**Kick-off: below-elbow powered arm, left side**

We need a prosthetic forearm with a powered hand for people who have lost a hand and do manual or household work. We sell through orthopaedic clinics, whose technicians take the measurements, fit the arm and service it at the bench. Plan for 200 a year.

The socket is shaped to each wearer. The reference limb is 90 mm from elbow to end, 55 mm across below the elbow, with a rounded end 35 mm across. The arm must stay on under load and leave the elbow free to bend.

The sound hand is usually busy and many of these limbs give no dependable muscle signal, so neither can command the grip.

Targets:
- Pinch 25 N between thumb and fingertips, also when only one finger touches.
- Carry 5 kg by a handle hooked in the fingers.
- Hold a glass 70 mm across, and lie flat for a sleeve.
- Open to closed within 2 s.
- Keep its hold if power or command is lost. The sound hand must then be able to free the object.
- The wrist turns to suit the task and, once set, holds 5 N m. The hand comes off without tools.
- Eight hours' wear with 500 grips, then an overnight charge from an ordinary USB-C charger.
- No more than 950 g for everything worn.
- Elbow to middle fingertip within 420 mm, and no wider than 90 mm across the knuckles, thumb aside.
- Rain, splashes, sweat and hot, humid weather, but no immersion.

We have a small machine shop with lathes, mills, a press and a bench for leather and textiles. Regular suppliers do castings, sheet work, plastics and rubber, printing, heat treatment, plating, painting and circuit assembly.

## Design

The pinch sets the drive, and the thumb and wrist have to survive what that drive can do. I start with the command, because it shapes the rest.

**Who tells the hand to close**

The sound hand and the forearm muscles are ruled out. A shoulder harness with a pull switch would work, but it has to be put on one-handed, and raising the arm pulls it too. I choose the toes. Two sealed buttons, 36 mm apart, lie in a thin pad in the shoe: the big toe closes the hand, the small toes open it. A lead runs to a transmitter strapped at the ankle, and radio does the rest. With neither or both pressed, the hand stands still. Walking would press the buttons, so the transmitter has an off switch. That is not enough: it sits at the ankle, the sound hand is usually busy, and one step with the switch forgotten can drop a hot pan. So the transmitter board also carries a motion sensor, which blocks both buttons from the moment the heel lifts until the foot is still again; whether it catches the very first step has to be tested, and if not, opening must take a double press. Barefoot, the wearer has no command. That stays open: the buyer has yet to say whether the pad needs a strap for bare feet.

**One drive that holds without current**

One finger must pinch with 25 N alone, so a motor for each finger would have to be full size each time. Motor and gears weigh about 68 g. Three more sets add 205 g to a budget of 835 g, which breaks the 950 g limit. So one motor closes all four fingers, and they do not adapt to the object one by one.

A straight finger is 44 + 42 = 86 mm from knuckle to tip. Its middle joint is coupled and turns about 1.1 to 1.3 degrees for each degree at the knuckle, most when the hand is open, so a straight finger's tip works against 86 + 1.3 × 42 = 141 mm. That asks for 3.5 N m. A curled finger needs about 3.0 N m, so I size the drive for the straight one.

A spur train would need a brake or holding current. At 2.4 A, the 1.8 Ah battery would be flat in 45 minutes. A worm needs neither. Module 0.8 on a 9.6 mm worm gives a lead angle of 4.8 degrees. With friction of 0.1 the friction angle is about 6 degrees, so the worm locks and passes about 43 %. The gear motor gives 0.41 N m at 3 A, hence 0.33 N m at the driver's 2.4 A limit: 0.33 × 28 × 0.43 = 4.0 N m, which I rate at 3.85. Geared for 280 rpm it would reach only 3.3 N m, or 23 N at a straight fingertip. Unloaded, 240 rpm / 28 is 51 degrees a second.

A locked worm also makes a dead hand a trap, and a fall would load its teeth. The wheel therefore sits on its hub over a tolerance ring that slips at 5 to 7 N m.

The wheel pushes the worm along with 3.85 / 0.0112 = 344 N. The worm shaft has two ball bearings of its own, so none of that reaches the motor. Gripping pushes towards the fingers, onto a shoulder in the housing.

Four cranks of 7 mm and four push links carry the motion 30 mm forward to the knuckles. At both ends of travel the cranks stand 45 degrees off square to the links. If one finger takes everything there, its link carries 3.85 / (0.007 × sin 45°) = 778 N, or 140 MPa beside the pin. I keep that loop in metal, except for the finger's own root: a milled aluminium gearbox housing, with a milled knuckle bar dowelled and screwed to it. On an outer crank the force acts 8.5 mm outside the bearing's middle, and 778 × 8.5 / 21.2 mm³ gives 312 MPa in the 6 mm journal. At 7 N m of slip, 567 MPa of bending and 165 MPa of twist make 635 MPa, about what its core yields at, so the journal must be thicker. The cross shaft is case-hardened steel, because needle bearings run directly on it.

**Fingers and thumb**

Each finger is a crossed four-bar: a printed base, a printed end and a bronze coupler inside. No wire or tendon enters it. A pitch of 19 mm leaves 1 mm between 18 mm finger roots, and the palm comes to about 78 mm across. Six 3 mm rods, each through two fingers, hang the fingers on the bar and the links. One clip holds each rod, so a clinic can take fingers off without a press.

A powered thumb would add another 68 g at the far end and need a third command from the toes. I make it passive, with four swing positions and three of flexion, set by the sound hand. It still bears the whole grip. A handle 20 mm from the knuckle axis is pressed with 3.85 / 0.02 = 193 N. I estimate up to 11.6 N m across the swing hinge, so the hinge is 17.6 mm long with a solid neck 9 mm wide, which sees 11 600 × 6 / (9 × 17.6²) = 25 MPa. The bare 4 mm screw would press the ends of the printed bore with 11 600 × 6 / (4 × 17.6²) = 56 MPa, and PA12 yields at about 48. A turned brass sleeve 6 mm across, pressed into the bore, brings that down to 37 MPa. The palm's printed lugs, which hold the screw, are to be proof-loaded. Steel latches drop into notches and hold both movements either way.

**Wrist and forearm**

A motor at the wrist would again need commands, so this joint is turned by hand. A hollow aluminium stem turns in a plastic bush, braked by an O-ring. A 3 mm pin drops into one of 18 notches, one every 20 degrees. At 21.3 mm radius, 5 N m puts 235 N on it, or 33 MPa in shear and, as it acts 4 mm from the button, 355 MPa in bending, about a quarter of its yield. A sprung slide in the stem's groove keeps the hand on, and a fingertip frees it. The supply crosses on a coaxial plug, so the wrist turns without end.

With the forearm level, 5 kg at the middle joints bends the wrist by 49 × 0.143 = 7.0 N m. Four screws hold the stem's flange, and the most loaded pulls on its insert with about 145 N at the worst wrist angle.

The limb ends some 75 mm behind the wrist ring. Two pouch cells fit beside the wrist's socket there, in a swelling on the thumb side. Its lid carries cells, charger and switch, so service needs four screws. The socket hangs on two ears above the elbow, over a silicone liner.

**Making 200 of them**

Every socket differs and 200 sets do not justify moulds for large shells, so shells, finger segments and thumb are printed in PA12. That allows undercuts and inner ribs, but holes come out rough: pivots are reamed, and M3 screws in nylon go into heat-set inserts. Grip surfaces are moulded silicone, stretched or snapped on. Cranks, links, couplers, latches and plates are cut from sheet, with pivot holes reamed and cranks broached to a flat. The cross shaft, crank pins and finger rods are turned, hardened and ground; the worm shaft is turned and ground.

I buy the motor, worm set, bearings, potentiometer, switches, connectors, cells and liner. The leads plug into the boards. In the hand, only supply, motor and potentiometer leads meet the controller.

Fingers are built on the bench first. The drive goes together in its housing, then takes chassis plate, fingers and controller. This unit drops into the palm on four screws, and the back cover closes it with four more. Power socket, ring and battery box go on the forearm, the hand clicks in, and the liner follows.

**Check against the brief**

- Pinch 25 N: narrowly missed straight; to be tested, curled and straight. With the middle joint at 41 degrees the arm is 42 + 44 cos 41° + 1.1 × 42 = 121 mm, which gives 32 N before friction in the finger's pivots. At the very tip of a straight finger 3.85 / 0.141 is 27 N. At a friction of 0.1, link pins and knuckle rod take 3 × 0.1 × 778 × 0.0015 = 0.35 N m, leaving 24.8 N. That needs a stronger motor. Both rest on the worm's friction as well.
- Carry 5 kg: the drive holds it, as 49 × 0.044 = 2.2 N m is under the slip torque. Inserts, printed fingers and the socket's hold on the limb are to be proof-loaded.
- 70 mm glass: I estimate an opening of 84 mm; to be tested. The thumb's last notch lays it flat.
- Closing: probably missed on a nearly flat battery; to be timed. Unloaded, 90 degrees take 90 / 51.4 = 1.75 s. With the cells down to 3.3 V each, that becomes 1.75 × 7.4 / 6.6 = 1.96 s. Friction and starting up will probably take more than the 0.04 s left, so the stronger motor must also be faster.
- Hold without power or command: the worm's angle gives it at a friction of 0.1; to be tested with grease and vibration, as below 0.08 it needs a smaller lead angle. Opening a dead fist takes roughly 60 to 90 N at the fingertips, a firm pull.
- Wrist 5 N m: the pin holds it; the button's nylon guide is to be tested. Tool-free release: met, with 12 N from a fingertip.
- Eight hours: met. 500 grips × 3.5 s × 2.4 A is 1.2 Ah, and 30 mA of standby adds 0.24 Ah, from 1.8 Ah. The life of the transmitter's coin cell is still to be worked out.
- Charging: met. 13.3 Wh at 5 W takes about 3 hours.
- Mass: 835 g estimated, to be weighed. About 460 g of it is the hand, which the wearer feels at the end of the arm.
- Length about 375 mm from the elbow's axis, roughly 410 mm from the back of the shell, and width about 78 mm: met, against 420 and 90.
- Reference limb: met, with 91, 55 and 36 mm inside the liner for 90, 55 and 35.
- Elbow movement: to be tested at fitting.
- Rain: to be tested. Battery box and transmitter have gaskets. The knuckle gap is open, with only an apron, a baffle and a drain behind it. The controller needs a coating, which isn't in the model yet; rust from sweat and damp heat is to be tested too.

design.py (build123d, millimetres) builds the pieces and their assembly, and ends with product, the parts list, where each made piece names the folder of its shop programs. Its other words: bodies: what moves as one, the first standing still; joins: how the copies of a body hold; joints: a tree, each at 0 in the pose drawn; after: joints that move first; holds_by: the pair that keeps a setting, or hand, or load; flexible: thin and springy; stops: copies that meet at the end of a range; loops: pins that close a linkage; couples: gears, screws, belts and cables; springs: their two ends; cables: drawn only; order: each copy with the way it comes from, and how far; show: about six seconds of the product at work; stands: false if it is held, hung or bolted down; mounted: what a wall, door or bench holds; beside: lies by the product; in_place: wound, tied or threaded where it sits; limbs: a latch, tab or flap that bends as part of its piece; carries: the load of its use; yearly: how many are made in a year; spec: the ratings, loads, sizes and flows of such a product; turn: leaves its place by turning; aside: pushed off its place meanwhile; drives: what moves each axis; tools: tool points with their payload. Part 1 of 4:

FILE: design.py
"""Below-elbow powered prosthesis, left: socket, battery box, lockable quick-release wrist, a one-motor hand and the foot unit that commands it."""

import functools
import math

from build123d import *


def cos(degrees):
    return math.cos(math.radians(degrees))


def sin(degrees):
    return math.sin(math.radians(degrees))


def polar(radius, degrees):
    return radius * cos(degrees), radius * sin(degrees)


# ---------------------------------------------------------------- sizes
# Forearm and hand both start at the wrist: x towards the fingers, y towards the little finger, z out of the back of the hand.

WRIST_HEIGHT = 79.7
SLOPE = 13
WRIST_TURN = 20
KNUCKLE_ANGLE = 22
THUMB_SWING = -12

# Fits and fasteners
PRESS = 0.02  # a pin's tight hole is reamed this much under
RUN = 0.03  # and its running hole this much over
M3_CLEAR, M3_COUNTERBORE, M3_COUNTERSINK = 3.4, 6.2, 6.8
M25_CLEAR = 2.9
INSERT_D, INSERT_L = 4, 4
TAPPING_PILOT = 1.7
STUD_D = 3  # barbed, on rubber pieces
KNURL_L = 3  # pins that sit in nylon are knurled at the end that goes in last
# Screws in metal threads get medium thread lock; worm, wheel and pins get food-grade grease, which also keeps rust off.

# Forearm shell: x, centre y, radius; then a bend round the elbow
FOREARM_ROWS = [(-22, 0, 27), (-48, -1, 27.5), (-76, -2.5, 28), (-104, -4, 28), (-132, -4.5, 29), (-160, -5, 31.5)]
ELBOW_ROLL, ELBOW_BEND, ELBOW_RADIUS = 55, 57, 56
ELBOW_SIZES = [33, 32.5, 30.5]
CUFF_ROWS = [(14, 29), (28, 27.5)]  # up the arm, radius
TRIM_LINE = [(20, -26, 4), (18, -22, -15), (25, -12, -25), (33, 2, -29), (27, 15, -25), (15, 23, -24), (6, 35, -17), (8, 41, -1), (18, 30, 15), (31, 21, 22),
             (45, 13, 26), (50, 2, 26), (44, -10, 25), (31, -20, 20)]  # from the elbow: up the arm, to its front, to the outer side
SHELL_WALL = 2.2
SHELL_FRONT = 6  # wall behind the wrist ring
COLLAR_L, COLLAR_LIP, COLLAR_T = 3, 1.2, 1.3  # the shell's rim centres the wrist ring
BRIM_R, BRIM_INSET = 2.1, 0.4  # the rolled edge, and its centre under the skin
CUP_CENTRE, CUP_RADIUS, CUP_TAPER, CUP_LENGTH = (-117, 0.5, 0), 19.5, 18.5, 25  # the socket tapers to a dome, and is shaped to its wearer
RIB_ANGLES = range(-28, 87, 6)
RIB_RUN = [(-25.5, -11, 0.45), (-68, 2, 0.4), (-116, 16, -0.05)]  # x, twist and depth of the flute between two ribs
RIB_FLUTE_R = 2
VENT_SLOT, VENT_HOLE = (-129, 6, 6.5, 3.5), (-97, 8, 3)
VENT_DUCT = (-107, 5, 9)  # both vents open into the socket, the round one at its end
LINER_WALL, LINER_GAP, LINER_CUFF, LINER_HEM = 1.6, 0.1, 11, (4, 0.5)

# Battery box: a swelling of the shell, whose lid carries the cells and the power board
BOX_FRONT, BOX_REAR, BOX_WIDTH, BOX_FOOT = -22.3, -134, 44, -12
BOX_CROWN = [(BOX_FRONT, -39), (-66, -41), (BOX_REAR, -34)]
BOX_CORNER, BOX_EDGE, BOX_WALL = 10, 8, 1.8
RIM_Y, RIM_W, LID_REAR, LID_SEAM = -25.5, 3, -126.5, 0.3
GASKET_T, GASKET_GAP, LID_STOP_D = 1.5, 1, 5  # the lid's stops leave the foam squeezed by a third
BOX_SCREWS, BOX_BOSS_R, BOX_SCREW_SEAT = [(x, z) for x in (-27.8, -121.3) for z in (-16, 16)], 4.5, -29.7
CELL_L, CELL_W, CELL_T, CELL_X, CELL_BED = 51.5, 34, 10, -58.5, -36.4  # pouch cell 103450
FOAM_L, FOAM_W, FOAM_T, FOAM_X = 34, 26, 1, 6
THERMISTOR, THERMISTOR_X = (8, 3.6, 0.6), -17.5  # between the cells
POWER_BOARD, POWER_BOARD_X, POWER_BOARD_Y = (26, 33), -103.5, -28.3
POWER_BOARD_HOLES = [(-9.9, 13.4), (6, -13.4)]
SWITCH_AT, USB_AT, CELL_PLUG, OUT_PLUG, SENSOR_PLUG = (-2.5, 8), (-5, -16.5), (10, 0.6), (10, 11.6), (10, -9.7)  # on the power board
SWITCH_W, SWITCH_H, SWITCH_OUT, SWITCH_STEM, SWITCH_TRAVEL, SWITCH_PINS = 5.8, 7, 10, 2.8, 2, (2, 4.5)
SWITCH_HOLE = 0.9
BOOT_D, BOOT_WALL, BOOT_FLANGE, BOOT_SEAT, BOOT_NECK, BOOT_BEAD = 10.4, 0.7, (13, 0.8), 5.8, 1.5, 0.6  # buttons into the lid like a grommet
USB_OPENING, USB_HEIGHT, CAP_DEPTH, CAP_TIGHT, CAP_T, CAP_STUD, CAP_FOLD = (12.6, 7, 2.5), 1.9, 1.8, 0.15, 1, 11.5, 9  # takes a USB-C plug's body
BOARD_T = 1.2

# Wrist
RING_D, RING_FRONT, RING_REAR, RING_EDGE = 52, -0.3, FOREARM_ROWS[0][0], 1
RING_ROOM_R, RING_ROOM_X, RING_HUB_R = 20.5, -16, 12
RING_SCREWS = [polar(16.5, a) for a in (32, 90, 148, 225, 315)]  # uneven, so that the ring fits one way only
NOTCHES, NOTCH_W, NOTCH_DEPTH, NOTCH_L = 18, 3.1, 5.2, 4
MOUTH_R, MOUTH_DEPTH = 22.8, 3.5  # a cone that presses the lock pin in when the hand is pushed on between two notches
DRAIN_X, DRAIN_D = -6, 2
STEM_D, STEM_PLAY, STEM_FLANGE_D, STEM_FLANGE_T = 16, 0.05, 33, 3
STEM_GROOVE_D, STEM_GROOVE_W, STEM_END, STEM_NOSE_D, STEM_NOSE_L, STEM_BORE = 13, 3.3, -26, 12, 2.8, 7.2
STEM_SCREWS = [polar(12.5, a) for a in (30, 150, 210, 330)]
BUSH_D, BUSH_L, BUSH_FLANGE_D, BUSH_FLANGE_T = 18, 12, 24, 1
FRICTION_RING, FRICTION_GROOVE, FRICTION_X = (13, 1.5), (13.45, 2), -9  # brakes the unlocked wrist and seals the plug
RING_HUB_X = -STEM_FLANGE_T - BUSH_FLANGE_T - 0.05
RELEASE_ANGLE = 30  # from the top towards the outer side
SLIDE_T, SLIDE_R, SLIDE_TONGUE, SLIDE_REACH, SLIDE_HOLE, SLIDE_TRAVEL = 3, 11.3, 5.5, 25.6, 17, 1.9  # inside the ring
SLIDE_OFFSET = (SLIDE_HOLE - STEM_GROOVE_D) / 2 - 0.05
SLIDE_HEEL = SLIDE_OFFSET - SLIDE_R + 0.2  # flat that the spring bears on
CHANNEL_DEPTH, CHANNEL_PLAY = 3.2, 0.2
DISH_R, DISH_FLOOR, DISH_L = 9, 23.4, 7  # the tongue lies under the ring's skin, where only a fingertip reaches it
RELEASE_SPRING = dict(wire=0.5, outer=3, active_coils=14, free_length=15.5, fitted_length=12)  # 9 N at rest, 12 N to free the hand
LOCK_R, LOCK_PIN_D, LOCK_PIN_L, LOCK_TRAVEL = 21.3, 3, 10, 2.8
BUTTON_W, BUTTON_T, BUTTON_TOP, BUTTON_NECK, BUTTON_FOOT = 14, 5, 28.5, 8, 12
BUTTON_STEPS = (13, 16, 21)  # foot, neck and head begin here
BUTTON_CORNER, BUTTON_DIMPLES, DIMPLE_DEPTH = 2.5, (4, 2.6, 1.5, 26.4), 0.3  # count, pitch, d, height
LOCK_SPRING = dict(wire=0.55, outer=4.6, active_coils=6, free_length=11, fitted_length=8.5)  # 5 N at rest
COAX_BARREL, COAX_PIN, COAX_DEPTH = 5.5, 2.5, 9.5  # DC connector 5.5 x 2.5
PLUG_THREAD, PLUG_PITCH, PLUG_THREAD_L = 8, 0.75, 6
SOCKET_SEAT, SOCKET_THREAD, SOCKET_L, SOCKET_NUT, SOCKET_LEAD_IN = -29.8, 12, 14, (14, 3), 0.9
GROMMET_D, GROMMET_HOLE, GROMMET_T = 21, 16, 2  # the socket floats in rubber, and follows the plug

# Hand: the corners of its facets at each x, clockwise from the crown, and the radius to which the facets bulge
HAND_ROWS = [
    (0, 25.5, [polar(25.5, a) for a in (69, 35, -23, -64, -123, -160, 147, 113)]),
    (15, 42, [(11, 24), (24, 15), (27, -10), (12, -25), (-22, -25), (-33, -12), (-31, 13), (-13, 23.5)]),
    (30, 60, [(13, 23), (27, 15), (29, -11), (15, -25), (-28, -25), (-42, -12), (-39, 12), (-17, 22.5)]),
    (45, 70, [(13, 22), (28, 14), (30, -11), (16, -25), (-30, -25), (-45, -12), (-43, 12), (-20, 21.5)]),
    (60, 75, [(13, 21), (28, 13), (30, -11), (17, -25), (-32, -25), (-46, -12), (-45, 13), (-20, 20.5)]),
    (74, 75, [(13, 19), (28, 13), (30, -11), (17, -25), (-33, -24), (-47, -12), (-46, 13), (-20, 19)]),
    (88, 75, [(12, 17), (28, 12), (29, -10), (17, -23), (-33, -23), (-47, -11), (-47, 13), (-20, 17)]),
]
HAND_END, HAND_FLOOR, HAND_WALL, PARTING = HAND_ROWS[-1][0], -26, 2.2, -2
WRIST_WALL = 5.5
SCALLOP_X, SCALLOP_R = 86.7, 18
APRON_X, BAFFLE_X, BAFFLE_END, PALM_DRAIN = 85.2, (45, 46.4), 16, (22, -10, 2.5)  # keep splashes off gears and controller
LIGHT_BARS, LIGHT_Y = [(17, 11, 3.6), (24, 16, 4)], 0.5  # x, length, width
CHEVRONS = [[(48, -7), (32, 2), (48, 11), (66, 13)], [(65, -2), (58, 2), (65, 6)], [(50, -21), (47, -14), (61, -6), (76, -2)], [(56, -19), (70, -11)]]
CREASE_W, CREASE_DEPTH = 0.9, 0.5
GUSSET_TOP, GUSSET_Y = 6, 15.4  # braces the wrist wall on the little finger's side
GUSSET = [(1, HAND_FLOOR), (1, 12), (WRIST_WALL, 12), (10, GUSSET_TOP), (19, GUSSET_TOP), (38, -13), (38, HAND_FLOOR)]
COVER_SCREWS, GUSSET_SCREW, PALM_SCREW_GRIP = [(14, -25), (48, -29.5), (57, 20)], (14, 20), 5
PAD_REAR, PAD_W, PAD_TOP, PAD_T, PAD_RIB, PAD_RIBS = 28, 32, -10, 1.4, (3, 0.8), range(33, 82, 8)  # goes round the palm's front edge, where handles bear
PAD_STUDS, PAD_STUD_Y, PAD_STUD_Z, PALM_EDGE = (34, 68), 12.6, -15.5, 4

# Drive
MID = -10  # middle of the four fingers, and the motor's axis
SHAFT_X, AXIS_Z = 69, 2.5
MODULE, TEETH, BACKLASH, WORM_D, PRESSURE = 0.8, 28, 0.14, 9.6, 20
LEAD, WHEEL_D = math.pi * MODULE, MODULE * TEETH
LEAD_ANGLE = math.degrees(math.atan(MODULE / WORM_D))
GAP_TURN_D = 15  # the wheel's teeth are hobbed to match the worm, and drawn as turned about this circle
WORM_Z = AXIS_Z - (WHEEL_D + WORM_D) / 2
WHEEL_FACE, WHEEL_HUB_D, WHEEL_BORE, WHEEL_OUTSIDE = 7, 18, 14, WHEEL_D + 3 * MODULE
CLUTCH_GROOVE_D, CLUTCH_W, CLUTCH_STRIP, CLUTCH_WAVES, CLUTCH_PLAY = 12.5, 8, 0.3, 16, 0.04  # a tolerance ring lets the wheel slip at 5 to 7 N m
WORM_L, WORM_BORE, WORM_HUB_D, WORM_PIN = 11, 5, 7.4, (1.5, 7, 7.5)  # the pin's d, length and place
WORM_COLLAR_D, WORM_SET_X, WORM_SET_D = 9.4, -7.8, 2.5
REAR_BEARING, FRONT_BEARING, SHAFT_BEARING = (8, 16, 5), (5, 16, 5), (6, 10, 8)  # bore, outside, width
NEEDLE_D, NEEDLES, CUP_WALL = 1.5, 12, 0.5
REAR_SEAT, FRONT_SEAT = -9.5, 9.5  # the bearings' inner faces, from the cross shaft
BEARING_PLAY = 0.01  # seat H7: the worm slides in with both its bearings on
SHIM_T = 0.5  # chosen at assembly to leave the worm free of preload
HOUSING_REAR, HOUSING_FRONT = REAR_SEAT - REAR_BEARING[2] - SHIM_T, 16
DECK, CHASSIS_TOP, KEEL_BOTTOM, KEEL_W = -4.5, -10, -23, 20
EAR_IN, EAR_R = 16, 7
EAR_OUT = EAR_IN + SHAFT_BEARING[2]
BAR_REAR, BAR_FRONT, BAR_TOP, WHEEL_NOTCH = 79, 87.2, 3.5, (3, 9)
WINDOW, HOUSING_CORNER, WINDOW_FLOOR, PLATE_THREAD_L = (21.2, 11.4), 1.7, -8.5, 5
WORM_BORES = [(13, HOUSING_FRONT), (FRONT_BEARING[1] + BEARING_PLAY, FRONT_SEAT + FRONT_BEARING[2])]  # d, end
BAR_SCREWS, BAR_DOWELS, BAR_DOWEL_L = [(13, y) for y in (-21, -12.4, 12.4, 21)], [(13, -16.7), (13, 16.7)], 10
CHASSIS_SCREWS, PALM_SCREWS = [(-4, -13.6), (-4, 13.6)], [(x, side * y) for x, y in ((9, 15), (-11, 17.6)) for side in (-1, 1)]
MOTOR_D, MOTOR_L, MOTOR_BOSS_D, MOTOR_HOLES, MOTOR_SHAFT_D, MOTOR_SHAFT_L, MOTOR_FLAT = 20, 42, 7, 15, 4, 11, 1.5
MOTOR_PLATE_T, MOTOR_PLATE_SCREW, MOTOR_CSK = 2.5, (13.5, 6.2), (2.7, 5.7)
VOLTS, MOTOR_OHMS, CURRENT_LIMIT = 7.4, 2.47, 2.4
MOTOR_SCREW_D, MOTOR_PLATE_W = 2.5, 22.6
MOTOR_X = SHAFT_X + HOUSING_REAR - MOTOR_PLATE_T
SHAFT_D, SHAFT_MIDDLE_D, SHAFT_PLAY, FLAT_DEPTH = 6, 8, 0.02, 1
INNER_HOLE, OUTER_HOLE = ((d + SHAFT_PLAY, d / 2 - FLAT_DEPTH + SHAFT_PLAY) for d in (SHAFT_MIDDLE_D, SHAFT_D))  # broached in hub and cranks
CRANK_R, CRANK_T, CRANK_HUB_R, CRANK_EYE_R, CRANK_OPEN = 7, 3, 6, 3.5, 135
LINK_T, LINK_EYE_R, LINK_SIDE = 2, 2.9, 0.2
CRANK_PIN_HEAD = (4.6, 0.8)
SPACER_D, SPACER_BORE, SHORT_SPACER, STACK_PLAY = 7.7, 6.1, 2.8, 0.2
CLIP_T, CLIP_GROOVE_D, CLIP_GROOVE_W = 0.7, 5.7, 0.8  # DIN 471
POT_SIZE, POT_Y, POT_SHAFT_D, POT_FLAT = (11, 12, 2.2), 32, 4, 1.5
POT_SCREWS = [(-4, 27.5), (4, 27.5)]
LEAD_EYE, LEAD_EYE_D = (-7.5, 33.8, 9.4), 2.2  # keeps the potentiometer's leads off the cranks
CHASSIS_T = 2
CHASSIS_OUTLINE = [(6.8, -22.7), (13, -28.2), (26, -33.5), (82.5, -33.5), (82.5, 24), (48, 24), (39, GUSSET_Y - 0.4), (6.8, GUSSET_Y - 0.4)]
STANDOFFS, STANDOFF_D, STANDOFF_L = [(30, -27), (15, 10), (40, 10)], 4.2, 12
CONTROLLER_OUTLINE = [(11, -20), (19, -20), (19, -31), (44, -31), (44, 14), (11, 14)]
CONTROLLER_Z = CHASSIS_TOP - CHASSIS_T + STANDOFF_L
SUPPLY_PLUG, MOTOR_PLUG, POT_PLUG = (15, -12), (23.5, -25), (31, 10.5)

# Fingers
FINGER_PITCH, KNUCKLE_X = 19, 99
FINGER_Y = [FINGER_PITCH * (k - 1.5) for k in range(4)]
KNUCKLE_OPEN, KNUCKLE_TRAVEL = -15, 90
BASE_LONG, BASE_SHORT = 44, 36
BASES = [BASE_LONG] * 3 + [BASE_SHORT]
END_LONG, END_SHORT, END_LITTLE = 42, 35, 29
ROOT_W, ROOT_R, ROOT_L, ROOT_EDGE = 18, 10, 16, 4
ROOT_RIDGE = (7, 0.5)  # width and height
GRIP_W, JOINT_W, GRIP_EDGE, GRIP_WALL = 17, 15.5, 5.5, 1.2  # the grey cover is parted at the middle joint
TIP_FROM, TIP_BEND, TIP_ROUND = 9, 20, 4.5
GRIP_STRETCH = 0.2  # the sleeve's bore is this much a side under its core
PEG_W, PEG_LIP, PEG_NECK_L = 12.5, 0.7, 2.5  # a tip cover's lip snaps behind the peg
PIN_D, LONG_PIN, SHORT_PIN = 3, 16, 15
ROD_L, ROD_GROOVE_D, ROD_GROOVE_W, E_CLIP_D, E_CLIP_T = 35, 2.3, 0.65, 6, 0.6  # a rod goes through two fingers, with a DIN 6799 clip between them
LUG_W, LUG_R, PRONG_W, PRONG_R, PRONG_TOP, LINK_SLOT = 8, 3.7, 8.4, 4.4, 1.1, 2.4
PRONG_ROOT_R = 4  # the prongs rise into the segment behind the coupler's pin
JOINT_DROP, JOINT_GAP = 2, 0.35  # the middle joint lies towards the palm, which leaves the coupler a long lever
HEEL_R = JOINT_W / 2 + JOINT_DROP
ANCHOR_R, ANCHOR_ANGLE = 6.8, -112  # the coupler's fixed rod, from the knuckle
ANCHOR = polar(ANCHOR_R, ANCHOR_ANGLE)
BAR_LOW, BAR_HIGH = DECK - AXIS_Z, BAR_TOP - AXIS_Z
CHIN_R, LUG_NECK_R, SLOT_END = 3, 1.5, -6.2
CHIN_REAR, CHIN_LOW = ANCHOR[0] - CHIN_R, ANCHOR[1] - CHIN_R
LUG_ARC = (ANCHOR_ANGLE + math.degrees(math.acos((LUG_R - CHIN_R) / ANCHOR_R)), 180 - math.degrees(math.asin((BAR_HIGH + LUG_NECK_R) / (LUG_R + LUG_NECK_R))))
LEVER_R, LEVER_ANGLE = 6.2, 152  # the coupler's moving pin, from the middle joint
COUPLER_W, COUPLER_EYE_R = 3.4, 2.5
LINK_L = KNUCKLE_X - SHAFT_X
CRANK_ANGLE = CRANK_OPEN - (KNUCKLE_ANGLE - KNUCKLE_OPEN)
DRIVE_PIN = polar(CRANK_R, CRANK_OPEN + KNUCKLE_OPEN)
WHEEL_HALF = FINGER_Y[2] - LINK_T / 2 - LINK_SIDE - CRANK_T
SHAFT_STEP = WHEEL_HALF + CRANK_T
LONG_SPACER = EAR_IN - SHAFT_STEP - STACK_PLAY
OUTER_CRANK = WHEEL_HALF + FINGER_PITCH
CLIP_Y = OUTER_CRANK + CRANK_T + SHORT_SPACER + STACK_PLAY
SHAFT_HALF, SHAFT_STUB, SHAFT_STUB_D = CLIP_Y + 1.5, 3, POT_SHAFT_D - 0.04

# Thumb
SWING_Y, SWING_Z, SWING_R = -51, -10, 6.5
SWING_NOTCHES = (24, -12, -39, -66)  # from opposed, between index and middle finger, to flat
SWING_SCREW_X, SWING_SCREW_L, SWING_SCREW_D, FRONT_LUG = 29, 25, 4, (50, 56)  # the hinge is long, because the thumb bears the whole grip
SWING_SLEEVE_D = 6  # spreads the screw's pressure in the printed hinge
THUMB_ROOT = [(SWING_SCREW_X, SWING_Y, SWING_R), (24, -49.3, 6.2), (19, -42.5, 5.5), (14, -32, 5)]  # x, centre y, radius
INDEX_T, INDEX_R, INDEX_ROOT, INDEX_MARGIN, INDEX_TONGUE = 3, 10.5, 9, 18, (14.5, 8)  # the notched plate that the swing latch drops into
FLEX_X, FLEX_DROP, FLEX_STOP, FLEX_NOTCHES = 52, 20, 52, (0, 22.5, 45)
THUMB_BASE_W, THUMB_BASE_TOP, THUMB_BASE_REAR, THUMB_NECK_W, FORK_R = 18, -8.5, SWING_SCREW_X + INDEX_T + 0.2, 9, 16.5  # neck and fork
THUMB_BASE_BEVEL = (4.5, 7)  # across and down, from the neck to the cheeks
THUMB_NECK_R = 2  # blends the neck's front into the base
THUMB_W, TONGUE_W, TONGUE_R, THUMB_L, THUMB_BEND = 17, 9, 7.5, 27, 14
STOP_KEY_W, STOP_KEY_X, STOP_KEY_R = 4, (39, 43), 4.5  # in the middle of the hinge, whose ends bear on the screw
LATCH_T, LATCH_PLAY, NOTCH_PLAY = 2, 0.3, 0.15
TRIGGER_PIVOT, TRIGGER_TURN, TRIGGER_EYE_R, TRIGGER_FACE, TRIGGER_SPRING_Z, TRIGGER_PIN = (42, -12), 17, 3.2, 33.5, -22, 12
TRIGGER = [(TRIGGER_PIVOT[0], -INDEX_ROOT - 1), (39, -INDEX_ROOT - 0.05), (SWING_SCREW_X + 0.3, -INDEX_ROOT - 0.05), (SWING_SCREW_X + 0.3, -16), (27, -19), (27, -27),
           (TRIGGER_FACE, -27), (TRIGGER_FACE, -17.5), (TRIGGER_PIVOT[0], -15)]
BOLT_R, BOLT_W, BOLT_TRAVEL, BOLT_ARM, BOLT_ARM_W = 14.5, 4, 2.4, 9, 2.2  # the flexion latch: its bar's inner edge and its arms' ends from the pin
THUMB_BACKING_X = (20, SHAFT_X + HOUSING_REAR - 0.5)  # the wall is solid behind both lugs and the index plate's socket, up to the gearbox
THUMB_WEB_T, THUMB_RIB = 9, [(-49, -16.5), (-27, -24), (-27, -14), (-49, -14)]  # the rib's corners in y and z
THUMB_ROOM_END = 76  # the palm's hollow reaches past the flexed thumb's shoulder and its latch
LATCH_SPRING = dict(wire=0.5, outer=4, active_coils=7, free_length=11.5, fitted_length=9)  # 4.5 N at rest

# Foot unit: a pad with two toe buttons in the shoe, wired to a radio transmitter at the ankle
TOE_PAD_PLACE, TRANSMITTER_PLACE, COIL_PLACE, COIL_R = (-15, 45), (0, 175), (-15, 108), 18
TOE_PAD, SOLE_T, CORE_T, COVER_T = (64, 40, 8), 0.5, 3, 1
TOE_BUTTONS = [(18, 4), (-18, 4)]  # the big toe closes the hand, the small toes open it
TOE_BODY_D, TOE_CAP_D, TOE_WALL, TOE_TRAVEL, TOE_TAG_L, TOE_TAG_PITCH = 18, 12, 0.6, 1, 3, 4  # a pressed cap lies flush with the cover
TOE_LEAD_D, TOE_LEAD_Y, TOE_LEAD_BEND, JUNCTION = 2.5, -12, 9, (22, 12)  # the lead leaves along the shoe's inner side; its joints are potted
CASE_L, CASE_W, CASE_CORNER, CASE_EDGE, CASE_LID_T = 62, 44, 5, 1, 3
CASE_BACK, CASE_FLOOR, CASE_LID = -7.5, -2.8, BOARD_T + BOOT_SEAT  # from the board's underside
CASE_RIM, CASE_LEDGE = CASE_LID - GASKET_GAP, 2
LID_SCREWS, LID_RECESS, BOOT_GUARD_H = [(-24, 0), (24, 0)], 0.8, 4.5
TRANSMITTER_OUTLINE = [(-19, 18.5), (-19, -5), (-14, -5), (-14, -18.5), (25.5, -18.5), (25.5, -5), (19, -5), (19, 18.5)]
TRANSMITTER_HOLES, LEAD_Y, LEAD_Z = [(-15.5, 15), (5.5, -15.5)], -11, 1.7
COIN_CELL_AT, WALK_SWITCH_AT, TOE_PLUG = (0, 7), (0.5, LEAD_Y), (-7.7, LEAD_Y)
LEAD_GROMMET_D, LEAD_GROMMET_HOLE, LEAD_GROMMET_WALL, LEAD_GROMMET_T = 6.5, 4, 1, 1.2
TIE_W, TIE_T, TIE_HEAD = 2.5, 1, (5, 4.7, 3.6)  # on the lead's sheath behind the grommet, it takes the pull
STRAP_W, STRAP_T, STRAP_PLAY, STRAP_LOOP, STRAP_LAP = 20, 1.5, 0.5, 34, 60
BRIDGE_L, BRIDGE_T = 8, 1.3  # the strap runs under two bridges on the case's back


# ---------------------------------------------------------------- frames and helpers

FORE = Plane((0, 0, WRIST_HEIGHT), (0, -cos(SLOPE), -sin(SLOPE)), (0, -sin(SLOPE), cos(SLOPE))).location
HAND = FORE * Rot(-WRIST_TURN, 0, 0)
DRIVE = HAND * Pos(SHAFT_X, MID, 0)
RELEASE = Rot(-RELEASE_ANGLE, 0, 0) * Plane((0, 0, 0), (0, 0, 1), (1, 0, 0)).location  # x along the slide, z along the arm
FORWARD, BACKWARD = Rot(0, 90, 0), Rot(0, -90, 0)  # z along +x, along -x
INWARD, OUTWARD = Rot(90, 0, 0), Rot(-90, 0, 0)  # z along -y, along +y
DOWN = Rot(180, 0, 0)
UP_FROM, DOWN_FROM = (Align.CENTER, Align.CENTER, Align.MIN), (Align.CENTER, Align.CENTER, Align.MAX)


def block(x0, x1, y0, y1, z0, z1):
    return Solid.make_box(x1 - x0, y1 - y0, z1 - z0, Plane((x0, y0, z0)))


def rod(d, start, end):
    way = Vector(end) - Vector(start)
    return Solid.make_cylinder(d / 2, way.length, Plane(start, z_dir=way))


def cross_hole(d, x, z, reach=15):
    return rod(d, (x, -reach, z), (x, reach, z))


def rounded_section(x, width, height, edge, z=0, lean=0):
    with BuildSketch(Plane((x, 0, z), (0, 1, 0), (cos(lean), 0, -sin(lean)))) as section:
        RectangleRounded(width, height, edge)
    return section.sketch.wire()


def turned(*points):
    """A solid of revolution about z through (radius, z) points."""
    return Solid.revolve(Face(Wire.make_polygon([(r, 0, z) for r, z in points])), 360, Axis.Z)


def sleeve(bore, outside, length):
    with BuildPart() as tube:
        Cylinder(outside / 2, length, align=UP_FROM)
        Cylinder(bore / 2, length, align=UP_FROM, mode=Mode.SUBTRACT)
    return tube.part


def flatted_hole(d, flat):
    with BuildSketch() as hole:
        Circle(d / 2)
        with Locations((flat, 0)):
            Rectangle(d, d, align=(Align.MIN, Align.CENTER), mode=Mode.SUBTRACT)
    return hole.sketch


def stud(length):
    """A barbed rubber stud through a wall of this thickness, along z."""
    r = STUD_D / 2
    return turned((0, 0), (r, 0), (r, length), (r + 0.5, length), (r + 0.5, length + 0.4), (r - 0.5, length + 2), (0, length + 2))


# ---------------------------------------------------------------- forearm

ARM_FRONT, ARM_SIDE = Vector(0, -sin(ELBOW_ROLL), cos(ELBOW_ROLL)), Vector(0, cos(ELBOW_ROLL), sin(ELBOW_ROLL))
BEND_START = Vector(*FOREARM_ROWS[-1][:2], 0)


def up_arm(bend):
    return Vector(-cos(bend), 0, 0) + ARM_FRONT * sin(bend)


def on_bend(bend):
    return BEND_START + Vector(-ELBOW_RADIUS * sin(bend), 0, 0) + ARM_FRONT * ELBOW_RADIUS * (1 - cos(bend))


ELBOW = Plane(BEND_START - Vector(ELBOW_RADIUS * sin(ELBOW_BEND / 2) / cos(ELBOW_BEND / 2), 0, 0), up_arm(ELBOW_BEND), ARM_SIDE)


@functools.cache
def arm_body(inset):
    rings = [((x, y, 0), 0, r) for x, y, r in FOREARM_ROWS]
    rings += [(on_bend(bend := ELBOW_BEND * (k + 1) / len(ELBOW_SIZES)), bend, r) for k, r in enumerate(ELBOW_SIZES)]
    rings += [(on_bend(ELBOW_BEND) + up_arm(ELBOW_BEND) * up, ELBOW_BEND, r) for up, r in CUFF_ROWS]
    return Solid.make_loft([Wire.make_circle(r - inset, Plane(at, -ARM_SIDE, up_arm(bend))) for at, bend, r in rings])


def cup(inset):
    """All that lies behind the socket's dome and taper, this far inside their face."""
    r = CUP_RADIUS - inset
    mouth = r / cos(CUP_TAPER) + CUP_LENGTH * sin(CUP_TAPER) / cos(CUP_TAPER)
    with BuildPart() as room:
        with BuildSketch(Plane.XY.shift_origin((*CUP_CENTRE[:2], 0))):
            with BuildLine():
                dome = CenterArc((0, 0), r, 0, 90 - CUP_TAPER)
                Polyline(dome @ 1, (-CUP_LENGTH, mouth), (-CUP_LENGTH - 16, mouth + 9), (-CUP_LENGTH - 60, 120), (-170, 120), (-170, 0), (r, 0))
            make_face()
        revolve(axis=Axis(CUP_CENTRE, (1, 0, 0)))
    return room.part


def limb_room(inset):
    return arm_body(SHELL_WALL + inset) & cup(inset)


@functools.cache
def brim_line(out):
    """Round the elbow, leaving an ear on each side; this far out from the middle of the rolled edge."""
    skin = max(arm_body(BRIM_INSET).faces(), key=lambda face: face.area)
    line = Edge.make_spline([ELBOW.from_local_coords(p) for p in TRIM_LINE], periodic=True)
    points = [skin.closest_points(line @ (k / 36))[0] for k in range(36)]
    return Edge.make_spline([p + skin.normal_at(p) * out for p in points], periodic=True, parameters=[k / 36 for k in range(37)])


def brim():
    line = Edge.make_spline([brim_line(0) @ (0.002 + 0.996 * k / 48) for k in range(49)])  # a knob closes it behind the elbow
    return [Solid.sweep(Face(Wire.make_circle(BRIM_R, Plane(line @ 0, z_dir=line % 0))), line), Pos(brim_line(0) @ 0) * Solid.make_sphere(BRIM_R + 0.2)]


def flute(angle):
    """A shallow round flute that winds back from the wrist and fades out."""
    path = []
    for x, twist, depth in RIB_RUN:
        ray = Axis((x, 0, 0), (0, sin(angle + twist), cos(angle + twist)))
        skin, normal = max(arm_body(0).find_intersection_points(ray), key=lambda hit: hit[0].dot(ray.direction))
        path.append(skin + normal * (RIB_FLUTE_R - depth))
    arc = Edge.make_three_point_arc(*path).trim(-0.01, 1)
    return Solid.sweep(Face(Wire.make_circle(RIB_FLUTE_R, Plane(arc @ 0, z_dir=arc % 0))), arc)


def box_body(inset):
    crown = [(x + inset * side, y + inset) for (x, y), side in zip(BOX_CROWN, (-1, 0, 1))]
    with BuildPart() as body:
        with BuildSketch() as side:
            with BuildLine():
                ThreePointArc(*crown)
                Polyline(crown[2], (crown[2][0], BOX_FOOT), (crown[0][0], BOX_FOOT), crown[0])
            make_face()
            fillet(side.vertices().sort_by(Axis.Y)[:2], BOX_CORNER - inset)
        extrude(amount=BOX_WIDTH / 2 - inset, both=True)
        fillet([e for f in body.faces().filter_by(Axis.Z) for e in f.edges() if e.center().Y < BOX_FOOT - 1], BOX_EDGE - inset)
    return body.part


def lid_outline(inset):
    with BuildSketch() as outline:
        with Locations(((BOX_FRONT + LID_REAR) / 2, 0)):
            Rectangle(BOX_FRONT - LID_REAR - 2 * inset, BOX_WIDTH - 2 * inset)
        fillet(outline.vertices().group_by(Axis.X)[-1], BOX_EDGE - inset)
        fillet(outline.vertices().group_by(Axis.X)[0], BOX_BOSS_R - inset)
    return outline.sketch


def bay_outline():
    """The opening inside the rim and the screws' bosses."""
    with BuildSketch() as outline:
        add(lid_outline(RIM_W))
        with Locations((RING_REAR - SHELL_FRONT, 0)):
            Rectangle(SHELL_FRONT, BOX_WIDTH, align=(Align.MIN, Align.CENTER), mode=Mode.SUBTRACT)
        for x, z in BOX_SCREWS:
            with Locations((x + math.copysign(BOX_BOSS_R, x - CELL_X), z + math.copysign(BOX_BOSS_R, z))):
                RectangleRounded(4 * BOX_BOSS_R, 4 * BOX_BOSS_R, BOX_BOSS_R, mode=Mode.SUBTRACT)
    return outline.sketch


def bay(start, end):
    return Solid.extrude((Pos(0, start, 0) * INWARD * bay_outline()).face(), (0, end - start, 0))


def ring_screws():
    return [RELEASE * Pos(x, y, 0) for x, y in RING_SCREWS]


def vent_duct(d):
    return rod(d, Vector(*VENT_HOLE[:2], 25) * 1.5 - Vector(VENT_DUCT) * 0.5, VENT_DUCT)


def make_forearm_shell():
    wall, web, seat = RING_REAR - SHELL_FRONT, SOCKET_SEAT - GROMMET_T, RING_D / 2 + 0.1
    bosses = [rod(2 * BOX_BOSS_R, (x, RIM_Y, z), (x, RIM_Y + INSERT_L + 3, z)) for x, z in BOX_SCREWS]
    room = (arm_body(SHELL_WALL) & block(CUP_CENTRE[0], wall, RIM_Y + RIM_W, 60, -60, 60)) + bay(RIM_Y, BOX_FOOT)
    trim = Face.make_surface_from_curves(brim_line(-6), brim_line(5))  # square to the wall
    with BuildPart() as shell:
        add(max((arm_body(0) - limb_room(0)).solid().split(trim, keep=Keep.ALL), key=lambda solid: solid.volume))
        for roll in brim():
            add(roll)
        add([flute(angle) for angle in RIB_ANGLES], mode=Mode.SUBTRACT)
        add(box_body(0) - cup(-1))
        add(FORWARD * turned((0, RING_REAR - COLLAR_L - 1), (seat + COLLAR_T - 1, RING_REAR - COLLAR_L - 1), (seat + COLLAR_T, RING_REAR - COLLAR_L), (seat + COLLAR_T, RING_REAR + COLLAR_LIP),
                             (seat + 0.3, RING_REAR + COLLAR_LIP), (seat, RING_REAR + COLLAR_LIP - 0.3), (seat, RING_REAR), (0, RING_REAR)))
        add(block(LID_REAR - LID_SEAM, 0, -60, RIM_Y, -30, 30), mode=Mode.SUBTRACT)
        add(room - cup(-SHELL_WALL) - bosses - vent_duct(VENT_HOLE[2] + 3.6), mode=Mode.SUBTRACT)
        with BuildSketch(Plane.XY.offset(15)):
            with Locations(VENT_SLOT[:2]):
                SlotOverall(*VENT_SLOT[2:], rotation=90)
        extrude(amount=20, mode=Mode.SUBTRACT)
        add(vent_duct(VENT_HOLE[2]), mode=Mode.SUBTRACT)
        # the web that carries the power socket's grommet
        add(rod(GROMMET_D + 5, (wall + 1, 0, 0), (web - GROMMET_T, 0, 0)))
        add([rod(STEM_D + 1, (RING_REAR, 0, 0), (web, 0, 0)), rod(GROMMET_D + 1, (wall, 0, 0), (web, 0, 0)), rod(GROMMET_HOLE, (web, 0, 0), (web - GROMMET_T, 0, 0))], mode=Mode.SUBTRACT)
        add(RELEASE * Pos(DISH_FLOOR + DISH_R, 0, RING_REAR) * turned((0, -DISH_L), (DISH_R - 4, -DISH_L), (DISH_R, -2), (DISH_R, 2), (0, 2)), mode=Mode.SUBTRACT)
        add([rod(INSERT_D, (x, RIM_Y, z), (x, RIM_Y + INSERT_L + 1.5, z)) for x, z in BOX_SCREWS], mode=Mode.SUBTRACT)
        add([at * rod(INSERT_D, (0, 0, RING_REAR), (0, 0, wall + 0.9)) for at in ring_screws()], mode=Mode.SUBTRACT)
    return shell.part


def make_liner():
    hem, step = LINER_HEM
    rim = Plane(on_bend(ELBOW_BEND) + up_arm(ELBOW_BEND) * LINER_CUFF, z_dir=up_arm(ELBOW_BEND))
    with BuildPart() as liner:
        add(limb_room(LINER_GAP))
        add(Solid.make_cylinder(40, 1, rim.offset(-hem - 1)) - arm_body(SHELL_WALL + LINER_GAP + step), mode=Mode.SUBTRACT)  # the line of the hem
        add(limb_room(LINER_GAP + LINER_WALL), mode=Mode.SUBTRACT)
        split(bisect_by=rim, keep=Keep.BOTTOM)
    return liner.part


POWER = Pos(POWER_BOARD_X, POWER_BOARD_Y, 0) * INWARD
PORT = POWER * Pos(USB_AT[0], -BOX_WIDTH / 2, BOARD_T + USB_HEIGHT) * INWARD  # z out of the lid's side
SWITCH = POWER * Pos(*SWITCH_AT, BOARD_T)
CELLS = Pos(CELL_X, CELL_BED, 0) * OUTWARD  # z from the lid's bed towards the arm


def make_battery_box():
    rim, (wide, high, corner), flange = RIM_Y - GASKET_GAP, USB_OPENING, BOOT_FLANGE[0]
    with BuildPart() as box:
        add(box_body(0))
        add(SWITCH * turned((0, BOOT_SEAT), (flange / 2 + 1, BOOT_SEAT), (flange / 2 + 1, SWITCH_OUT - 1.5), (flange / 2, SWITCH_OUT - 0.5), (0, SWITCH_OUT - 0.5)))
        with BuildSketch(Plane(PORT)):
            with Locations((CAP_STUD / 4, 0)):
                RectangleRounded(wide + 4 + CAP_STUD / 2, high + 3, corner)
        extrude(amount=-BOX_EDGE)
        add(block(LID_REAR, 0, -60, rim, -30, 30), mode=Mode.INTERSECT)
        beds = [block(CELL_X - CELL_L / 2, 0, -60, CELL_BED, -30, 30), SWITCH * rod(flange + 2, (0, 0, BOOT_SEAT), (0, 0, 20))]
        add((box_body(BOX_WALL) & bay(rim, -60)) - beds, mode=Mode.SUBTRACT)
        for side in (-1, 1):  # ribs that locate the cells, and end stops beside their leads
            add(CELLS * Pos(0, side * (CELL_W / 2 + 1.3), 0) * block(-CELL_L / 2, CELL_L / 2, -1, 1, 0, rim - CELL_BED) & box_body(1))
            add(CELLS * Pos(-CELL_L / 2 - 1.2, side * (CELL_W / 2 - 0.5), 0) * block(-0.8, 0.8, -3, 3, -1, rim - CELL_BED) & box_body(1))
        add([POWER * rod(5, (x, y, BOARD_T), (x, y, 15)) & box_body(0.8) for x, y in POWER_BOARD_HOLES])
        add([POWER * rod(TAPPING_PILOT, (x, y, 0), (x, y, 6.2)) for x, y in POWER_BOARD_HOLES], mode=Mode.SUBTRACT)
        add([rod(LID_STOP_D, (x, RIM_Y, z), (x, rim - 1, z)) for x, z in BOX_SCREWS])
        add([rod(M3_CLEAR, (x, RIM_Y, z), (x, -45, z)) for x, z in BOX_SCREWS], mode=Mode.SUBTRACT)
        add([rod(M3_COUNTERBORE, (x, BOX_SCREW_SEAT, z), (x, -45, z)) for x, z in BOX_SCREWS], mode=Mode.SUBTRACT)
        add([SWITCH * rod(d, (0, 0, z), (0, 0, 20)) for d, z in ((BOOT_D - 2 * CAP_TIGHT, 0), (BOOT_D + 2 * BOOT_BEAD + 0.2, BOOT_SEAT + BOOT_NECK))], mode=Mode.SUBTRACT)
        with BuildSketch(Plane(PORT)):
            RectangleRounded(wide, high, corner)
        extrude(amount=-BOX_WIDTH / 2 - USB_AT[1], mode=Mode.SUBTRACT)
        add(PORT * rod(STUD_D - CAP_TIGHT, (CAP_STUD, 0, 0), (CAP_STUD, 0, -RIM_W - 2.5)), mode=Mode.SUBTRACT)
    return box.part


def make_box_gasket():
    with BuildPart() as gasket:
        with BuildSketch():
            add(lid_outline(0.3))
            add(bay_outline(), mode=Mode.SUBTRACT)
            with Locations(*BOX_SCREWS):
                Circle(LID_STOP_D / 2 + 0.1, mode=Mode.SUBTRACT)
        extrude(amount=GASKET_T)
    return gasket.part


def make_switch_boot():
    r, (flange, flange_t), top = BOOT_D / 2, BOOT_FLANGE, SWITCH_OUT + 0.3 - BOOT_SEAT
    with BuildPart() as boot:
        add(turned((r - BOOT_WALL, -flange_t), (flange / 2, -flange_t), (flange / 2, 0), (r, 0), (r, BOOT_NECK), (r + BOOT_BEAD, BOOT_NECK), (r + BOOT_BEAD, BOOT_NECK + 0.4),
                   (r - 0.2, top - 1.3), (r - 2, top + 1), (0, top + 1), (0, top), (r - 2.2, top), (r - 0.2 - BOOT_WALL, top - 1.6)))
    return boot.part


def make_port_cap():
    wide, high, corner = USB_OPENING
    with BuildPart() as cap:
        with BuildSketch():
            RectangleRounded(wide + 2.4, high + 2.4, corner + 1)
            SlotCenterPoint((CAP_STUD / 2 - 4, 0), (CAP_STUD, 0), STUD_D + 2)  # a tab to pull, and the strap that keeps it on the lid
        extrude(amount=CAP_T)
        with BuildSketch():
            RectangleRounded(wide + 2 * CAP_TIGHT, high + 2 * CAP_TIGHT, corner + CAP_TIGHT)
        extrude(amount=-CAP_DEPTH, taper=1)
        add(Pos(CAP_STUD, 0, 0) * DOWN * stud(RIM_W))
    return cap.part


def make_switch_body():
    with BuildPart() as body:
        Box(SWITCH_W, SWITCH_W, SWITCH_H, align=UP_FROM)
        chamfer(body.faces().sort_by(Axis.Z)[-1].edges(), 0.3)
        with Locations((0, 0, SWITCH_H)):
            Box(SWITCH_STEM + 0.2, SWITCH_STEM + 0.2, 3, mode=Mode.SUBTRACT)
        with Locations((0, 0, SWITCH_H - 0.7)):  # room for the stem's foot, which the lip above holds in
            Box(SWITCH_STEM + 1.2, SWITCH_STEM + 1.2, SWITCH_TRAVEL + 1.2, align=DOWN_FROM, mode=Mode.SUBTRACT)
        with GridLocations(*SWITCH_PINS, 3, 2):
            Box(0.6, 0.3, 3.5, align=DOWN_FROM)
    return body.part


def make_switch_stem():
    with BuildPart() as stem:
        with Locations((0, 0, SWITCH_H - 1.75)):
            Box(SWITCH_STEM + 1, SWITCH_STEM + 1, 1, align=UP_FROM)
            Box(SWITCH_STEM, SWITCH_STEM, SWITCH_OUT - SWITCH_H + 1.75, align=UP_FROM)
        chamfer(stem.faces().sort_by(Axis.Z)[-1].edges(), 0.3)
    return stem.part


def make_cell():
    with BuildPart() as cell:
        with Locations((2.25, 0, 0)):
            Box(CELL_L - 4.5, CELL_W, CELL_T, align=UP_FROM)
        fillet(cell.edges().filter_by(Axis.X), 3)
        with Locations((2.25 - CELL_L / 2, 0, CELL_T / 2)):
            Box(4.5, CELL_W - 1.5, 3.6)  # protection board
    return cell.part


def make_foam_pad():
    with BuildPart() as pad:
        with BuildSketch():
            RectangleRounded(FOAM_L, FOAM_W, 3)
        extrude(amount=FOAM_T)
    return pad.part


def make_thermistor():
    with BuildPart() as film:
        Box(*THERMISTOR, align=UP_FROM)
    return film.part


def make_power_board():
    with BuildPart() as board:
        with BuildSketch():
            RectangleRounded(*POWER_BOARD, 2)
            with Locations(*POWER_BOARD_HOLES):
                Circle(1.2, mode=Mode.SUBTRACT)
            with Locations(SWITCH_AT):
                with GridLocations(*SWITCH_PINS, 3, 2):
                    Circle(SWITCH_HOLE / 2, mode=Mode.SUBTRACT)
        extrude(amount=BOARD_T)
    return board.part


# ---------------------------------------------------------------- wrist


def slide_channel():
    """The release slide's room in the ring's rear face; its two ends are the slide's stops."""
    seat = SLIDE_HEEL - RELEASE_SPRING["fitted_length"]
    with BuildSketch() as channel:
        with Locations((SLIDE_OFFSET - SLIDE_TRAVEL / 2, 0)):
            SlotOverall(2 * SLIDE_R + SLIDE_TRAVEL, 2 * (SLIDE_R + CHANNEL_PLAY))
        Rectangle(RING_D / 2 + 4, SLIDE_TONGUE + 1.5 * CHANNEL_PLAY, align=(Align.MIN, Align.CENTER))
        Rectangle(-seat, CHANNEL_DEPTH, align=(Align.MAX, Align.CENTER))
        with Locations((seat + CHANNEL_DEPTH / 2, 0)):
            SlotOverall(2 * CHANNEL_DEPTH, CHANNEL_DEPTH, rotation=90)  # gives the spring a flat seat
    return channel.sketch

def make_wrist_ring():
    r = RING_D / 2
    with BuildPart() as ring:
        add(turned((BUSH_D / 2, RING_REAR), (r, RING_REAR), (r, RING_FRONT - RING_EDGE), (r - RING_EDGE, RING_FRONT), (MOUTH_R, RING_FRONT), (RING_ROOM_R, RING_FRONT - MOUTH_DEPTH),
                   (RING_ROOM_R, RING_ROOM_X), (RING_HUB_R, RING_ROOM_X), (RING_HUB_R, RING_HUB_X), (BUSH_D / 2 + 0.4, RING_HUB_X), (BUSH_D / 2, RING_HUB_X - 0.4)))
        with BuildSketch(Plane.XY.offset(RING_FRONT)):
            with PolarLocations(LOCK_R - NOTCH_L / 2, NOTCHES, RELEASE_ANGLE):
                SlotCenterToCenter(NOTCH_L, NOTCH_W)
        extrude(amount=-NOTCH_DEPTH, mode=Mode.SUBTRACT)
        extrude(Pos(0, 0, RING_REAR) * slide_channel(), CHANNEL_DEPTH, mode=Mode.SUBTRACT)
        add(rod(2 * DISH_R, (DISH_FLOOR + DISH_R, 0, RING_REAR), (DISH_FLOOR + DISH_R, 0, RING_REAR + DISH_L)), mode=Mode.SUBTRACT)
        with Locations(*RING_SCREWS):
            Cylinder(M3_CLEAR / 2, -2 * RING_REAR, mode=Mode.SUBTRACT)
        add(rod(DRAIN_D, (RING_ROOM_R - 1, 0, DRAIN_X), (r + 1, 0, DRAIN_X)), mode=Mode.SUBTRACT)
    return ring.part


def make_wrist_bush():
    with BuildPart() as bush:
        add(turned((STEM_D / 2 + 0.5, BUSH_FLANGE_T), (BUSH_FLANGE_D / 2, BUSH_FLANGE_T), (BUSH_FLANGE_D / 2, 0), (BUSH_D / 2, 0), (BUSH_D / 2, BUSH_FLANGE_T - BUSH_L + 0.8),
                   (BUSH_D / 2 - 0.4, BUSH_FLANGE_T - BUSH_L), (STEM_D / 2, BUSH_FLANGE_T - BUSH_L), (STEM_D / 2, 0)))
    return bush.part


def make_release_slide():
    with BuildPart() as slide:
        with BuildSketch() as flat:
            Rectangle(SLIDE_REACH, SLIDE_TONGUE, align=(Align.MIN, Align.CENTER))
            fillet(flat.vertices().group_by(Axis.X)[-1], 1)
            with Locations((SLIDE_OFFSET, 0)):
                Circle(SLIDE_R)
                Circle(SLIDE_HOLE / 2, mode=Mode.SUBTRACT)
            with Locations((SLIDE_HEEL, 0)):
                Rectangle(2, 10, align=(Align.MAX, Align.CENTER), mode=Mode.SUBTRACT)
        extrude(amount=SLIDE_T)
    return slide.part


def make_hand_stem():
    r, groove, flange = (STEM_D - STEM_PLAY) / 2, STEM_GROOVE_D / 2, STEM_FLANGE_D / 2
    core = STEM_BORE / 2
    with BuildPart() as stem:
        add(turned((core, 0), (flange, 0), (flange, -STEM_FLANGE_T), (r, -STEM_FLANGE_T), (r, RING_REAR + STEM_GROOVE_W), (groove, RING_REAR + STEM_GROOVE_W),
                   (groove, RING_REAR), (r, RING_REAR), (r, STEM_END + STEM_NOSE_L), (STEM_NOSE_D / 2, STEM_END), (PLUG_THREAD / 2, STEM_END),
                   (PLUG_THREAD / 2, STEM_END + PLUG_THREAD_L + 2), (core, STEM_END + PLUG_THREAD_L + 2)))
        add(Pos(0, 0, FRICTION_X - FRICTION_GROOVE[1] / 2) * sleeve(FRICTION_GROOVE[0], STEM_D + 1, FRICTION_GROOVE[1]), mode=Mode.SUBTRACT)
        with Locations(Plane(Pos(0, 0, -STEM_FLANGE_T) * DOWN)):
            with Locations(*STEM_SCREWS):
                CounterSinkHole(M3_CLEAR / 2, M3_COUNTERSINK / 2, STEM_FLANGE_T, 90)
    return stem.part


def make_friction_ring():
    bore, cord = FRICTION_RING
    with BuildPart() as ring:
        Torus((bore + cord) / 2, cord / 2)
    return ring.part


def button_steps():
    """Half widths and the heights at which they begin."""
    return zip((BUTTON_FOOT / 2, BUTTON_NECK / 2, BUTTON_W / 2), BUTTON_STEPS, (*BUTTON_STEPS[1:], BUTTON_TOP))


def button_dimples():
    count, pitch, _, height = BUTTON_DIMPLES
    return [(pitch * (k - (count - 1) / 2), height) for k in range(count)]


def make_lock_button():
    with BuildPart() as button:
        with BuildSketch() as flat:
            for half, low, high in button_steps():
                with Locations((0, low)):
                    Rectangle(2 * half, high - low, align=(Align.CENTER, Align.MIN))
            fillet(flat.vertices().group_by(Axis.Y)[-1], BUTTON_CORNER)
            with Locations((0, LOCK_R)):
                Circle((LOCK_PIN_D - PRESS) / 2, mode=Mode.SUBTRACT)
        extrude(amount=BUTTON_T)
        r = BUTTON_DIMPLES[2] / 2
        add([Pos(*at, BUTTON_T) * turned((0, -DIMPLE_DEPTH - 0.6 * r), (r, -DIMPLE_DEPTH), (r, 0), (0, 0)) for at in button_dimples()], mode=Mode.SUBTRACT)
    return button.part


def make_spring(sizes):
    return sleeve(sizes["outer"] - 2 * sizes["wire"], sizes["outer"], sizes["fitted_length"])


def make_release_spring():
    return make_spring(RELEASE_SPRING)


def make_lock_spring():
    return make_spring(LOCK_SPRING)


def make_latch_spring():
    return make_spring(LATCH_SPRING)


def make_coax_plug():
    with BuildPart() as plug:
        with BuildSketch():
            RegularPolygon(5, 6, major_radius=False)
        extrude(amount=1.5)
        Cylinder(PLUG_THREAD / 2, PLUG_THREAD_L, align=DOWN_FROM)
        with Locations((0, 0, 1.5)):
            Cylinder(COAX_BARREL / 2, COAX_DEPTH, align=UP_FROM)
            Cylinder(COAX_PIN / 2, COAX_DEPTH, align=UP_FROM, mode=Mode.SUBTRACT)
        with Locations((0, 1, -PLUG_THREAD_L), (0, -1, -PLUG_THREAD_L)):
            Box(2, 0.4, 4, align=DOWN_FROM)  # solder tags
    return plug.part


def make_coax_socket():
    with BuildPart() as socket:
        Cylinder(SOCKET_THREAD / 2, SOCKET_L, align=DOWN_FROM)
        Cylinder(6.9, 2, align=UP_FROM)
        with Locations((0, 0, 2)):
            Cylinder(COAX_BARREL / 2 + 0.05, COAX_DEPTH + 0.5, align=DOWN_FROM, mode=Mode.SUBTRACT)
            Cone(COAX_BARREL / 2, COAX_BARREL / 2 + SOCKET_LEAD_IN, 1.5, align=DOWN_FROM, mode=Mode.SUBTRACT)
        Cylinder(COAX_PIN / 2 - 0.025, COAX_DEPTH - 1, align=DOWN_FROM)
        with Locations((0, 0, -SOCKET_L), (0, -3, -SOCKET_L)):
            Box(2.2, 0.4, 4.5, align=DOWN_FROM)  # solder tags
    return socket.part


def make_socket_grommet():
    with BuildPart() as grommet:
        with Locations((0, 0, GROMMET_T / 2), (0, 0, -1.5 * GROMMET_T)):
            Cylinder(GROMMET_D / 2, GROMMET_T)
        fillet(grommet.edges().filter_by(GeomType.CIRCLE), 0.4 * GROMMET_T)
        Cylinder(GROMMET_HOLE / 2, GROMMET_T, align=DOWN_FROM)
        Cylinder(SOCKET_THREAD / 2, 4 * GROMMET_T, mode=Mode.SUBTRACT)
    return grommet.part


def make_socket_nut():
    flats, high = SOCKET_NUT
    with BuildPart() as nut:
        with BuildSketch():
            RegularPolygon(flats / 2, 6, major_radius=False)
            Circle(SOCKET_THREAD / 2, mode=Mode.SUBTRACT)
        extrude(amount=high)
    return nut.part


# ---------------------------------------------------------------- palm and cover


def hand_section(x, bulge, corners, inset):
    points = [Vector(x, y, z) for y, z in corners]
    outs = [Vector(1, 0, 0).cross(b - a).normalized() for a, b in zip(points, points[1:] + points[:1])]
    points = [p - (a + b) * inset / (1 + a.dot(b)) for p, a, b in zip(points, outs[-1:] + outs[:-1], outs)]
    return Wire([Edge.make_three_point_arc(a, (a + b) / 2 + out * (b - a).length ** 2 / (8 * (bulge - inset)), b) for a, b, out in zip(points, points[1:] + points[:1], outs)])


@functools.cache
def hand_body(inset):
    """The faceted hand, this far under its skin."""
    return Solid.make_loft([hand_section(*row, inset) for row in HAND_ROWS])


def palm_limits(inset, rear):
    """The flat floor and the rounded front of the palm, up to the parting."""
    with BuildPart() as limits:
        add(block(rear, HAND_END - inset - 0.1, -70, 50, HAND_FLOOR + inset, PARTING + inset))
        fillet(limits.edges().filter_by(Axis.Y).group_by(Axis.X)[-1].sort_by(Axis.Z)[0], 1.2 if inset else PALM_EDGE)
    return limits.part


def swing_frame(angle):
    return Pos(0, SWING_Y, SWING_Z) * Rot(angle, 0, 0)


def thumb_room(margin):
    """What the thumb base, the thumb and its flexion latch sweep, up to the opposed position."""
    opposed, (across, down) = swing_frame(SWING_NOTCHES[0]), THUMB_BASE_BEVEL
    side, top = THUMB_BASE_W / 2 + margin, THUMB_BASE_TOP + margin
    section = Face(Wire.make_polygon([(THUMB_BASE_REAR - margin, y, z) for y, z in ((-30, top), (side - across, top), (side, top - down), (side, -40), (-30, -40))]))
    return [
        opposed * Solid.extrude(section, (THUMB_ROOM_END - THUMB_BASE_REAR + 2 * margin, 0, 0)),
        opposed * block(THUMB_BASE_REAR + 0.3 - margin, FRONT_LUG[0] - 0.5 + margin, -30, THUMB_NECK_W / 2 + margin, -20, 0),
        opposed * block(FRONT_LUG[0] - 1, FRONT_LUG[0] + 0.5 + margin, -30, THUMB_NECK_W / 2 + margin, -20, top + THUMB_NECK_R / 2),
        opposed * block(FLEX_X + BOLT_ARM - LATCH_PLAY - margin, THUMB_ROOM_END + margin, 0, side + LATCH_PLAY + BOLT_ARM_W, -40, LATCH_PLAY - FLEX_DROP + margin),
    ]


def on_drive(places):
    return [(SHAFT_X + x, MID + y) for x, y in places]


def cover_joints():
    """Where the cover's bosses stand."""
    return [(x, y, CHASSIS_TOP) for x, y in COVER_SCREWS] + [(*GUSSET_SCREW, GUSSET_TOP)]


def palm_screw_seats():
    return [(x, y, z - PALM_SCREW_GRIP) for x, y, z in [(x, y, CHASSIS_TOP) for x, y in on_drive(PALM_SCREWS)] + cover_joints()]


def pad_studs():
    """z points into the palm."""
    sides = (MID - PAD_STUD_Y, MID + PAD_STUD_Y)
    return [Pos(x, y, HAND_FLOOR) for x in PAD_STUDS for y in sides] + [Pos(HAND_END - 0.1, y, PAD_STUD_Z) * BACKWARD for y in sides]


def wrist_gusset():
    with BuildPart() as web:
        with BuildSketch(Plane.XZ.offset(-GUSSET_Y)):
            Polygon(*GUSSET, align=None)
        extrude(amount=20, dir=(0, 1, 0))
    return [web.part & block(0, 40, 0, 40, *span) & hand_body(inset) for span, inset in (((HAND_FLOOR + 1, PARTING), 1), ((PARTING - 1, 30), HAND_WALL + 0.4))]


def thumb_web():
    """Joins the rear lug to the palm's wall, with a rib that bridges the index plate's socket from below."""
    with BuildPart() as web:
        with BuildSketch(Plane.XY.offset(SWING_Z)):
            Polygon(*[(x, y) for x, y, _ in THUMB_ROOT], (SWING_SCREW_X, THUMB_ROOT[-1][1]), align=None)
        extrude(amount=THUMB_WEB_T / 2, both=True)
        with BuildSketch(Plane.YZ.offset(SWING_SCREW_X - 3)):
            Polygon(*THUMB_RIB, align=None)
        extrude(amount=THUMB_BASE_REAR - SWING_SCREW_X + 6)
        add(hand_body(1), mode=Mode.SUBTRACT)
    return web.part
